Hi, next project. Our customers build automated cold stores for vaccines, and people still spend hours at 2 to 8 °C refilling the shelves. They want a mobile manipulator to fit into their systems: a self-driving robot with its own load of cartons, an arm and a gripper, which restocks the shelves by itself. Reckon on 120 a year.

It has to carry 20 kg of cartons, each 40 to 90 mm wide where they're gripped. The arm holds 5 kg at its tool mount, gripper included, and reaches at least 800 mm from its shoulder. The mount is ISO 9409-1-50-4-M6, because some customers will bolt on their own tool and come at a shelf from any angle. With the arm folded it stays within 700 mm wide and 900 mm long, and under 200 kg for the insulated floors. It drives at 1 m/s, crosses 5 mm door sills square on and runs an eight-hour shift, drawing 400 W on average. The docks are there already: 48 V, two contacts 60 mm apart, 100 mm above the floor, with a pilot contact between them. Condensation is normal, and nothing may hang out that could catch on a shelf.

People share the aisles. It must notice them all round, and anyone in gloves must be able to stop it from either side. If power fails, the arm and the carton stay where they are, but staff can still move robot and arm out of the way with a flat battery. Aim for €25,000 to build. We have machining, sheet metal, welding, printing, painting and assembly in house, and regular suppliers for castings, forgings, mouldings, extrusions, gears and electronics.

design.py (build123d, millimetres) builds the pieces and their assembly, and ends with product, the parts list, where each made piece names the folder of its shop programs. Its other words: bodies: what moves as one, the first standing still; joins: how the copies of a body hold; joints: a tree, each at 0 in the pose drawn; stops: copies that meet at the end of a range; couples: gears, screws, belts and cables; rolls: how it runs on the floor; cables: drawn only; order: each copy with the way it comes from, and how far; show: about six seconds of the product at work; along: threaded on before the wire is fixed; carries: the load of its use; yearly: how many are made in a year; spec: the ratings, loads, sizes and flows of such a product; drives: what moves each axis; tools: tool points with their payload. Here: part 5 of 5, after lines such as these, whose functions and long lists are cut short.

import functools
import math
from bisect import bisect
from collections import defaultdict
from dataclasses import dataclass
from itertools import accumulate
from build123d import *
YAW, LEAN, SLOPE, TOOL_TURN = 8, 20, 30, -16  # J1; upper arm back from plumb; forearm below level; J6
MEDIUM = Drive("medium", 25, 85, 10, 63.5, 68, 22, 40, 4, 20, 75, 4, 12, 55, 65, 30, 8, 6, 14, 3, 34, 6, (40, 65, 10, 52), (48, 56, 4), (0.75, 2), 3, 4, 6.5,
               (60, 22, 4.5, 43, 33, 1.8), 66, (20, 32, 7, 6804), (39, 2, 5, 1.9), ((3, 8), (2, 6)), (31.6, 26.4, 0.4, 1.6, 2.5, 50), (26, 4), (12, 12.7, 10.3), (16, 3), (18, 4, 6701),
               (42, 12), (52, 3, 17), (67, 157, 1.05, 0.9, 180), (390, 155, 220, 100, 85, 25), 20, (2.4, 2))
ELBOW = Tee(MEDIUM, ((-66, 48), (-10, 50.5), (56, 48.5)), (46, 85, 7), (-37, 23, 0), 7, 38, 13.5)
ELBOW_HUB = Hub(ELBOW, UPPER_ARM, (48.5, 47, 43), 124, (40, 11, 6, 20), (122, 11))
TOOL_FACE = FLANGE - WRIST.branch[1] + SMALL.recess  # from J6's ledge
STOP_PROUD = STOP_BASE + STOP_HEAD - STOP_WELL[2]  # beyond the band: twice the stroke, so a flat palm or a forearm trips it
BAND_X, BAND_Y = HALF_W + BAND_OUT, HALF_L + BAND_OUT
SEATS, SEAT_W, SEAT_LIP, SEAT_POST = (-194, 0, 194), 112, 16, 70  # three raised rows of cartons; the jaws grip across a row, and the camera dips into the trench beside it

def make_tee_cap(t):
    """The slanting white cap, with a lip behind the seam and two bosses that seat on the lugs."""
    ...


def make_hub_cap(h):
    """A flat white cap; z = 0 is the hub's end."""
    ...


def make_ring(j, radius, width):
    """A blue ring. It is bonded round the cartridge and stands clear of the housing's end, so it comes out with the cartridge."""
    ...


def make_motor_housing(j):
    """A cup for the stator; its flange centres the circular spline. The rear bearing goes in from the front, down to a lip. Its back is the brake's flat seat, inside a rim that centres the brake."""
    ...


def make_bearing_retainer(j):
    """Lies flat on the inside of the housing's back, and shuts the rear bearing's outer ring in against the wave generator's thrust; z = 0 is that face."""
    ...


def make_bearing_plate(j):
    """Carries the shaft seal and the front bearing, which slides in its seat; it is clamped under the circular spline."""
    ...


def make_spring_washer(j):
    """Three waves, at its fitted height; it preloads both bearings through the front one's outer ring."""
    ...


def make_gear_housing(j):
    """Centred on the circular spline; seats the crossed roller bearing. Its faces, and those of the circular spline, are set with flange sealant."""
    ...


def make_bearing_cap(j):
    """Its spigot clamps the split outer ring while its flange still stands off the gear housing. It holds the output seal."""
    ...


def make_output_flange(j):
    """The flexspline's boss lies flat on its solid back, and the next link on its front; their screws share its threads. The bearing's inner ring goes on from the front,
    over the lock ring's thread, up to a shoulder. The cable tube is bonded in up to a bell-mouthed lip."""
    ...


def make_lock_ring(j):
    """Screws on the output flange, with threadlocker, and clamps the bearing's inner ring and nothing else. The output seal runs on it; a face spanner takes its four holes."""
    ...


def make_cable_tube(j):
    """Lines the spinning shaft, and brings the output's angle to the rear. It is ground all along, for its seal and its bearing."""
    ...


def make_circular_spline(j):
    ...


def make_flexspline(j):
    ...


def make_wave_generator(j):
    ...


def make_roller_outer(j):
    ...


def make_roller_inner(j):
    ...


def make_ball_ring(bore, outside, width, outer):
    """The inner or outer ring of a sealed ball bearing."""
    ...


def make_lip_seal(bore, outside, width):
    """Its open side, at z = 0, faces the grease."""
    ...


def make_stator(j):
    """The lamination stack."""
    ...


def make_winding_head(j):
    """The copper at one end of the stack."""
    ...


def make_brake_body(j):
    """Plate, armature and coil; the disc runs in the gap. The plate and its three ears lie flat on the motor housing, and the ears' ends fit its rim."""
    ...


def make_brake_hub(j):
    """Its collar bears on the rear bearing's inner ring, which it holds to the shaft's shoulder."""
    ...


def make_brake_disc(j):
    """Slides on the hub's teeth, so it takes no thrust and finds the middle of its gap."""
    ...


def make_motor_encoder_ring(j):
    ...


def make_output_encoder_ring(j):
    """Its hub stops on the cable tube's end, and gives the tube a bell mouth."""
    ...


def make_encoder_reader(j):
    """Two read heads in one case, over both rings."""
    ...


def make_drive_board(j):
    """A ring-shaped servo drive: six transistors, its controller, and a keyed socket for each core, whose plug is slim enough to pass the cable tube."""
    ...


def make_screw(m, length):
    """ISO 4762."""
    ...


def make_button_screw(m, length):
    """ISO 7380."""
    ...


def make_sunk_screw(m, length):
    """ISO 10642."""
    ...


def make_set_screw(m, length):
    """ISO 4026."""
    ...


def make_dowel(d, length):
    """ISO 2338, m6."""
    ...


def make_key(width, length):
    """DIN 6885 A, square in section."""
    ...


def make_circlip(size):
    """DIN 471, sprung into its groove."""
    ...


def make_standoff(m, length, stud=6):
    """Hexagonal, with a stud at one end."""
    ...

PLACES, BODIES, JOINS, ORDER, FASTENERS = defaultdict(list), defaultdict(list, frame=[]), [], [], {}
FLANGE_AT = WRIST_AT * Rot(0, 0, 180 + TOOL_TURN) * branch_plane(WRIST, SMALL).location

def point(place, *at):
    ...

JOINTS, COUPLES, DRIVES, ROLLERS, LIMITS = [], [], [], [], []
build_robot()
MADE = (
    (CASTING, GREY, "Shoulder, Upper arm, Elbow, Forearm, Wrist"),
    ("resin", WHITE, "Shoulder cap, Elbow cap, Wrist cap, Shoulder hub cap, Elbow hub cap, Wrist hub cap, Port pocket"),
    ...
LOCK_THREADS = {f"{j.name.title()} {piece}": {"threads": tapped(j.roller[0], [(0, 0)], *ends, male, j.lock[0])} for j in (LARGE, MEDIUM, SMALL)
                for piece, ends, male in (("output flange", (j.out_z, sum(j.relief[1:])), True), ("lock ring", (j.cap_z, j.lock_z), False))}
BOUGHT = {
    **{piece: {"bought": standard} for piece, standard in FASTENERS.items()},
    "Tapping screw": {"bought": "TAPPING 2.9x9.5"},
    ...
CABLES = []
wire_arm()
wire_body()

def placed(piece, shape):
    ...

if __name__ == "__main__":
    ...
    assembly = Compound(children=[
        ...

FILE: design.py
        *placed("Medium tube seal", make_lip_seal(MEDIUM.tube[0], *MEDIUM.tube_lip)),  # Medium tube seal
        *placed("Medium bearing plate", make_bearing_plate(MEDIUM)),  # Medium bearing plate
        *placed("Medium shaft seal", make_lip_seal(MEDIUM.ball[0], *MEDIUM.lip)),  # Medium shaft seal
        *placed("Medium bearing cap", make_bearing_cap(MEDIUM)),  # Medium bearing cap
        *placed("Medium output seal", make_lip_seal(*MEDIUM.seal)),  # Medium output seal
        *placed("Medium gear housing", make_gear_housing(MEDIUM)),  # Medium gear housing
        *placed("Medium roller bearing outer", make_roller_outer(MEDIUM)),  # Medium roller bearing outer
        *placed("Medium roller bearing inner", make_roller_inner(MEDIUM)),  # Medium roller bearing inner
        *placed("Medium output flange", make_output_flange(MEDIUM)),  # Medium output flange
        *placed("Medium lock ring", make_lock_ring(MEDIUM)),  # Medium lock ring
        *placed("Medium flexspline", make_flexspline(MEDIUM)),  # Medium flexspline
        *placed("Medium cable tube", make_cable_tube(MEDIUM)),  # Medium cable tube
        *placed("Medium motor housing", make_motor_housing(MEDIUM)),  # Medium motor housing
        *placed("Medium bearing retainer", make_bearing_retainer(MEDIUM)),  # Medium bearing retainer
        *placed("Medium stator", make_stator(MEDIUM)),  # Medium stator
        *placed("Medium winding head", make_winding_head(MEDIUM)),  # Medium winding head
        *placed("Medium spring washer", make_spring_washer(MEDIUM)),  # Medium spring washer
        *placed("Medium wave generator", make_wave_generator(MEDIUM)),  # Medium wave generator
        *placed("Medium circular spline", make_circular_spline(MEDIUM)),  # Medium circular spline
        *placed("Medium ring", make_ring(MEDIUM, ELBOW.barrel[2][1], ELBOW.ring)),  # Medium ring
        *placed("Medium brake", make_brake_body(MEDIUM)),  # Medium brake
        *placed("Medium brake hub", make_brake_hub(MEDIUM)),  # Medium brake hub
        *placed("Medium brake disc", make_brake_disc(MEDIUM)),  # Medium brake disc
        *placed("Medium tube bearing outer", make_ball_ring(MEDIUM.tube[0], *MEDIUM.tail[:2], True)),  # Medium tube bearing outer
        *placed("Medium tube bearing inner", make_ball_ring(MEDIUM.tube[0], *MEDIUM.tail[:2], False)),  # Medium tube bearing inner
        *placed("Medium motor encoder ring", make_motor_encoder_ring(MEDIUM)),  # Medium motor encoder ring
        *placed("Medium output encoder ring", make_output_encoder_ring(MEDIUM)),  # Medium output encoder ring
        *placed("Medium drive board", make_drive_board(MEDIUM)),  # Medium drive board
        *placed("Medium encoder reader", make_encoder_reader(MEDIUM)),  # Medium encoder reader
        *placed("Elbow cap", make_tee_cap(ELBOW)),  # Elbow cap
        *placed("Elbow hub cap", make_hub_cap(ELBOW_HUB)),  # Elbow hub cap
        *placed("Button screw M3x6", make_button_screw(3, 6)),  # Button screw M3x6
        *placed("Button screw M3x8", make_button_screw(3, 8)),  # Button screw M3x8
        *placed("Button screw M3x10", make_button_screw(3, 10)),  # Button screw M3x10
        *placed("Button screw M4x6", make_button_screw(4, 6)),  # Button screw M4x6
        *placed("Button screw M4x8", make_button_screw(4, 8)),  # Button screw M4x8
        *placed("Button screw M4x30", make_button_screw(4, 30)),  # Button screw M4x30
        *placed("Circlip 16", make_circlip(16)),  # Circlip 16
        *placed("Circlip 17", make_circlip(17)),  # Circlip 17
        *placed("Circlip 19", make_circlip(19)),  # Circlip 19
        *placed("Circlip 20", make_circlip(20)),  # Circlip 20
        *placed("Circlip 24", make_circlip(24)),  # Circlip 24
        *placed("Circlip 25", make_circlip(25)),  # Circlip 25
        *placed("Dowel 3x10", make_dowel(3, 10)),  # Dowel 3x10
        *placed("Dowel 3x12", make_dowel(3, 12)),  # Dowel 3x12
        *placed("Dowel 4x16", make_dowel(4, 16)),  # Dowel 4x16
        *placed("Dowel 6x16", make_dowel(6, 16)),  # Dowel 6x16
        *placed("Dowel 6x20", make_dowel(6, 20)),  # Dowel 6x20
        *placed("Key 2x6", make_key(2, 6)),  # Key 2x6
        *placed("Key 3x8", make_key(3, 8)),  # Key 3x8
        *placed("Key 4x10", make_key(4, 10)),  # Key 4x10
        *placed("Screw M2x5", make_screw(2, 5)),  # Screw M2x5
        *placed("Screw M2x10", make_screw(2, 10)),  # Screw M2x10
        *placed("Screw M2.5x6", make_screw(2.5, 6)),  # Screw M2.5x6
        *placed("Screw M2.5x8", make_screw(2.5, 8)),  # Screw M2.5x8
        *placed("Screw M3x5", make_screw(3, 5)),  # Screw M3x5
        *placed("Screw M3x6", make_screw(3, 6)),  # Screw M3x6
        *placed("Screw M3x8", make_screw(3, 8)),  # Screw M3x8
        *placed("Screw M3x10", make_screw(3, 10)),  # Screw M3x10
        *placed("Screw M3x12", make_screw(3, 12)),  # Screw M3x12
        *placed("Screw M3x20", make_screw(3, 20)),  # Screw M3x20
        *placed("Screw M3x30", make_screw(3, 30)),  # Screw M3x30
        *placed("Screw M3x50", make_screw(3, 50)),  # Screw M3x50
        *placed("Screw M3x60", make_screw(3, 60)),  # Screw M3x60
        *placed("Screw M4x6", make_screw(4, 6)),  # Screw M4x6
        *placed("Screw M4x8", make_screw(4, 8)),  # Screw M4x8
        *placed("Screw M4x12", make_screw(4, 12)),  # Screw M4x12
        *placed("Screw M4x16", make_screw(4, 16)),  # Screw M4x16
        *placed("Screw M4x55", make_screw(4, 55)),  # Screw M4x55
        *placed("Screw M4x65", make_screw(4, 65)),  # Screw M4x65
        *placed("Screw M5x16", make_screw(5, 16)),  # Screw M5x16
        *placed("Screw M5x65", make_screw(5, 65)),  # Screw M5x65
        *placed("Screw M5x75", make_screw(5, 75)),  # Screw M5x75
        *placed("Screw M6x6", make_screw(6, 6)),  # Screw M6x6
        *placed("Screw M6x8", make_screw(6, 8)),  # Screw M6x8
        *placed("Screw M6x10", make_screw(6, 10)),  # Screw M6x10
        *placed("Screw M6x12", make_screw(6, 12)),  # Screw M6x12
        *placed("Screw M6x14", make_screw(6, 14)),  # Screw M6x14
        *placed("Screw M6x16", make_screw(6, 16)),  # Screw M6x16
        *placed("Screw M6x20", make_screw(6, 20)),  # Screw M6x20
        *placed("Screw M6x65", make_screw(6, 65)),  # Screw M6x65
        *placed("Screw M8x12", make_screw(8, 12)),  # Screw M8x12
        *placed("Screw M8x16", make_screw(8, 16)),  # Screw M8x16
        *placed("Screw M8x25", make_screw(8, 25)),  # Screw M8x25
        *placed("Screw M8x30", make_screw(8, 30)),  # Screw M8x30
        *placed("Screw M8x40", make_screw(8, 40)),  # Screw M8x40
        *placed("Set screw M3x6", make_set_screw(3, 6)),  # Set screw M3x6
        *placed("Set screw M4x5", make_set_screw(4, 5)),  # Set screw M4x5
        *placed("Standoff M2.5x16", make_standoff(2.5, 16)),  # Standoff M2.5x16
        *placed("Standoff M3x17", make_standoff(3, 17)),  # Standoff M3x17
        *placed("Standoff M3x20", make_standoff(3, 20)),  # Standoff M3x20
        *placed("Sunk screw M4x8", make_sunk_screw(4, 8)),  # Sunk screw M4x8
        *placed("Sunk screw M4x12", make_sunk_screw(4, 12)),  # Sunk screw M4x12
        *placed("Sunk screw M4x16", make_sunk_screw(4, 16)),  # Sunk screw M4x16
        *placed("Sunk screw M5x16", make_sunk_screw(5, 16)),  # Sunk screw M5x16
    ])

product = {
    "name": "Vaccine restocking mobile manipulator",
    "yearly": 120,
    "pieces": {**{piece: {"folder": piece.lower().replace(" ", "_"), "material": material, "finish": finish, **LOCK_THREADS.get(piece, {})}
                  for material, finish, pieces in MADE for piece in pieces.split(", ")}, **BOUGHT},
    "bodies": dict(BODIES),
    "joins": JOINS,
    "joints": JOINTS,
    "stops": LIMITS,
    "couples": COUPLES,
    "drives": DRIVES,
    "tools": [{"on": "Tool flange-1", "at": point(FLANGE_AT, 0, 0, TOOL_FACE), "payload_kg": 5}],  # gripper and camera take 1 of these
    "rolls": {"along": [0, 1, 0], "wheels": ROLLERS},
    # 48 V, 80 A: two packs of 40 Ah in parallel, each behind its own fuse. The main switch enables the lower, and that the upper through the link (grey), which also
    # carries their CAN bus; it runs on to the navigation computer with charge, current and temperature, so the robot docks at 20% and knows when it charges.
    # Plus (orange, 10 mm2): packs - 80 A fuse - contactors B and A - wheel drive and arm controller.
    # The precharge relay bridges A until the drives' capacitors are full. Minus (black): from both, through the fuse block's bar, to the packs.
    # The dock contacts feed the lower pack's fused charge port, and the upper pack over their common studs; they are dead off the dock. The dock's pilot goes to
    # the safety controller, which holds the wheels until it has had the charger switched off over that pilot.
    # The 48 V leads, the lamps, the arm's harness and its motors have a cable for each core; every other cable holds all the cores of its unit
    # Wheel drive, 40 A fuse, 2 x 30 A: to each wheel unit one cable of 3 x 2.5 mm2 and the brake's pair (black), and one for its encoder (grey).
    # Arm controller, 30 A fuse and current limit: brake resistor, and four cores from drive board to drive board, J1 to J6. They are 48 V plus and minus
    # (PTFE, 4 mm2 to J2 and 2.5 mm2 beyond, so each bears the fuse's 30 A), 24 V (red, 0.75 mm2, 4 A) and the safe field bus's one shielded pair (blue).
    # Each drive board (45, 20 or 12 A at its peak) has three motor leads of 4, 1.5 or 0.75 mm2, its brake's output and both encoder heads. J6's passes the 48 V core
    # on, fused at 2 A, through the tool contacts to both jaw servos (orange). They have no other supply, so the contactors cut all ten drives; their screws keep the grip.
    # Its 24 V, 2 A, feeds only tool socket, hand-guiding button and carton sensor.
    # 3D camera: 12 V, 0.4 A, and GMSL2 data on one shielded, torsion-rated coaxial cable (white) from the vision computer, with one joint, in the tool contacts.
    # 24 V, 15 A, of which 10.3 are used; it feeds no motor of a drive, and no stop cuts it: 10 A fuse - converter - power board; one fused plug each for navigation computer,
    # light driver, release battery, fan, safety controller, vision computer, router, screen, the wheel drive's logic, the arm controller's logic and the arm's 24 V core (red).
    # Safety controller (grey): both stop buttons, both scanners with their field selection, the three buttons, both brake releases and the dock's pilot. A warning field
    # slows arm, jaws and wheels; a protective field has them ramp down and hold, by two channels to the arm controller and to the wheel drive. Only a stop button,
    # a brake release or a fault drops the contactors, after that ramp. It switches the precharge relay too.
    # Release battery, 24 V: only while it is held, the wheel release lifts both wheel brakes, and the arm release feeds the 24 V core and lifts the arm's brakes against
    # shorted windings. Each one's break contact tells the safety controller, which allows no start while either is pressed or stuck.
    # Navigation computer: both packs' bus, wheel drive's bus, light driver, speaker, service jack, depth camera. Light driver: three colours in each of the four lamps.
    # Router: both scanners' scans, safety controller, both computers, arm controller, screen, two sockets, antenna.
    "cables": CABLES,
    "order": ORDER,
    "show": [
        {"move": {"roll": 500, "J1": -YAW, "J6": 90 - TOOL_TURN}, "seconds": 1.2},
        {"light": True, "seconds": 0.3},
        {"move": {"J2": 18, "J3": -10, "J5": 8, "near jaw": 12, "far jaw": 12}, "seconds": 0.6},
        {"move": {"J2": 33, "J3": -5, "J5": 28}, "seconds": 0.6},
        {"move": {"near jaw": 22.5, "far jaw": 22.5}, "seconds": 0.4},
        {"move": {"J2": 18, "J3": -10, "J5": 8}, "seconds": 0.5},
        {"move": {"J1": 90 - YAW, "J2": 40, "J3": -55, "J4": 35, "J5": 60, "J6": 60}, "seconds": 1.2},
        {"move": {"J2": 53, "J3": -71, "J4": 0, "J5": 72, "J6": 90 - TOOL_TURN}, "seconds": 0.6},
        {"move": {"near jaw": -10, "far jaw": -10}, "seconds": 0.7},
        {"move": {"J1": 0, "J2": 0, "J3": 0, "J5": 0, "J6": 0, "near jaw": 0, "far jaw": 0}, "seconds": 1.2}],
    "carries": [{"on": [f"Carton seat-{k + 1}" for k in range(len(SEATS))], "newtons": 200}],
    "spec": {"size": [2 * (BAND_X + STOP_PROUD), None, None], "grams": 150000, "volts": 48, "watts": 400, "run_hours": 8},
}
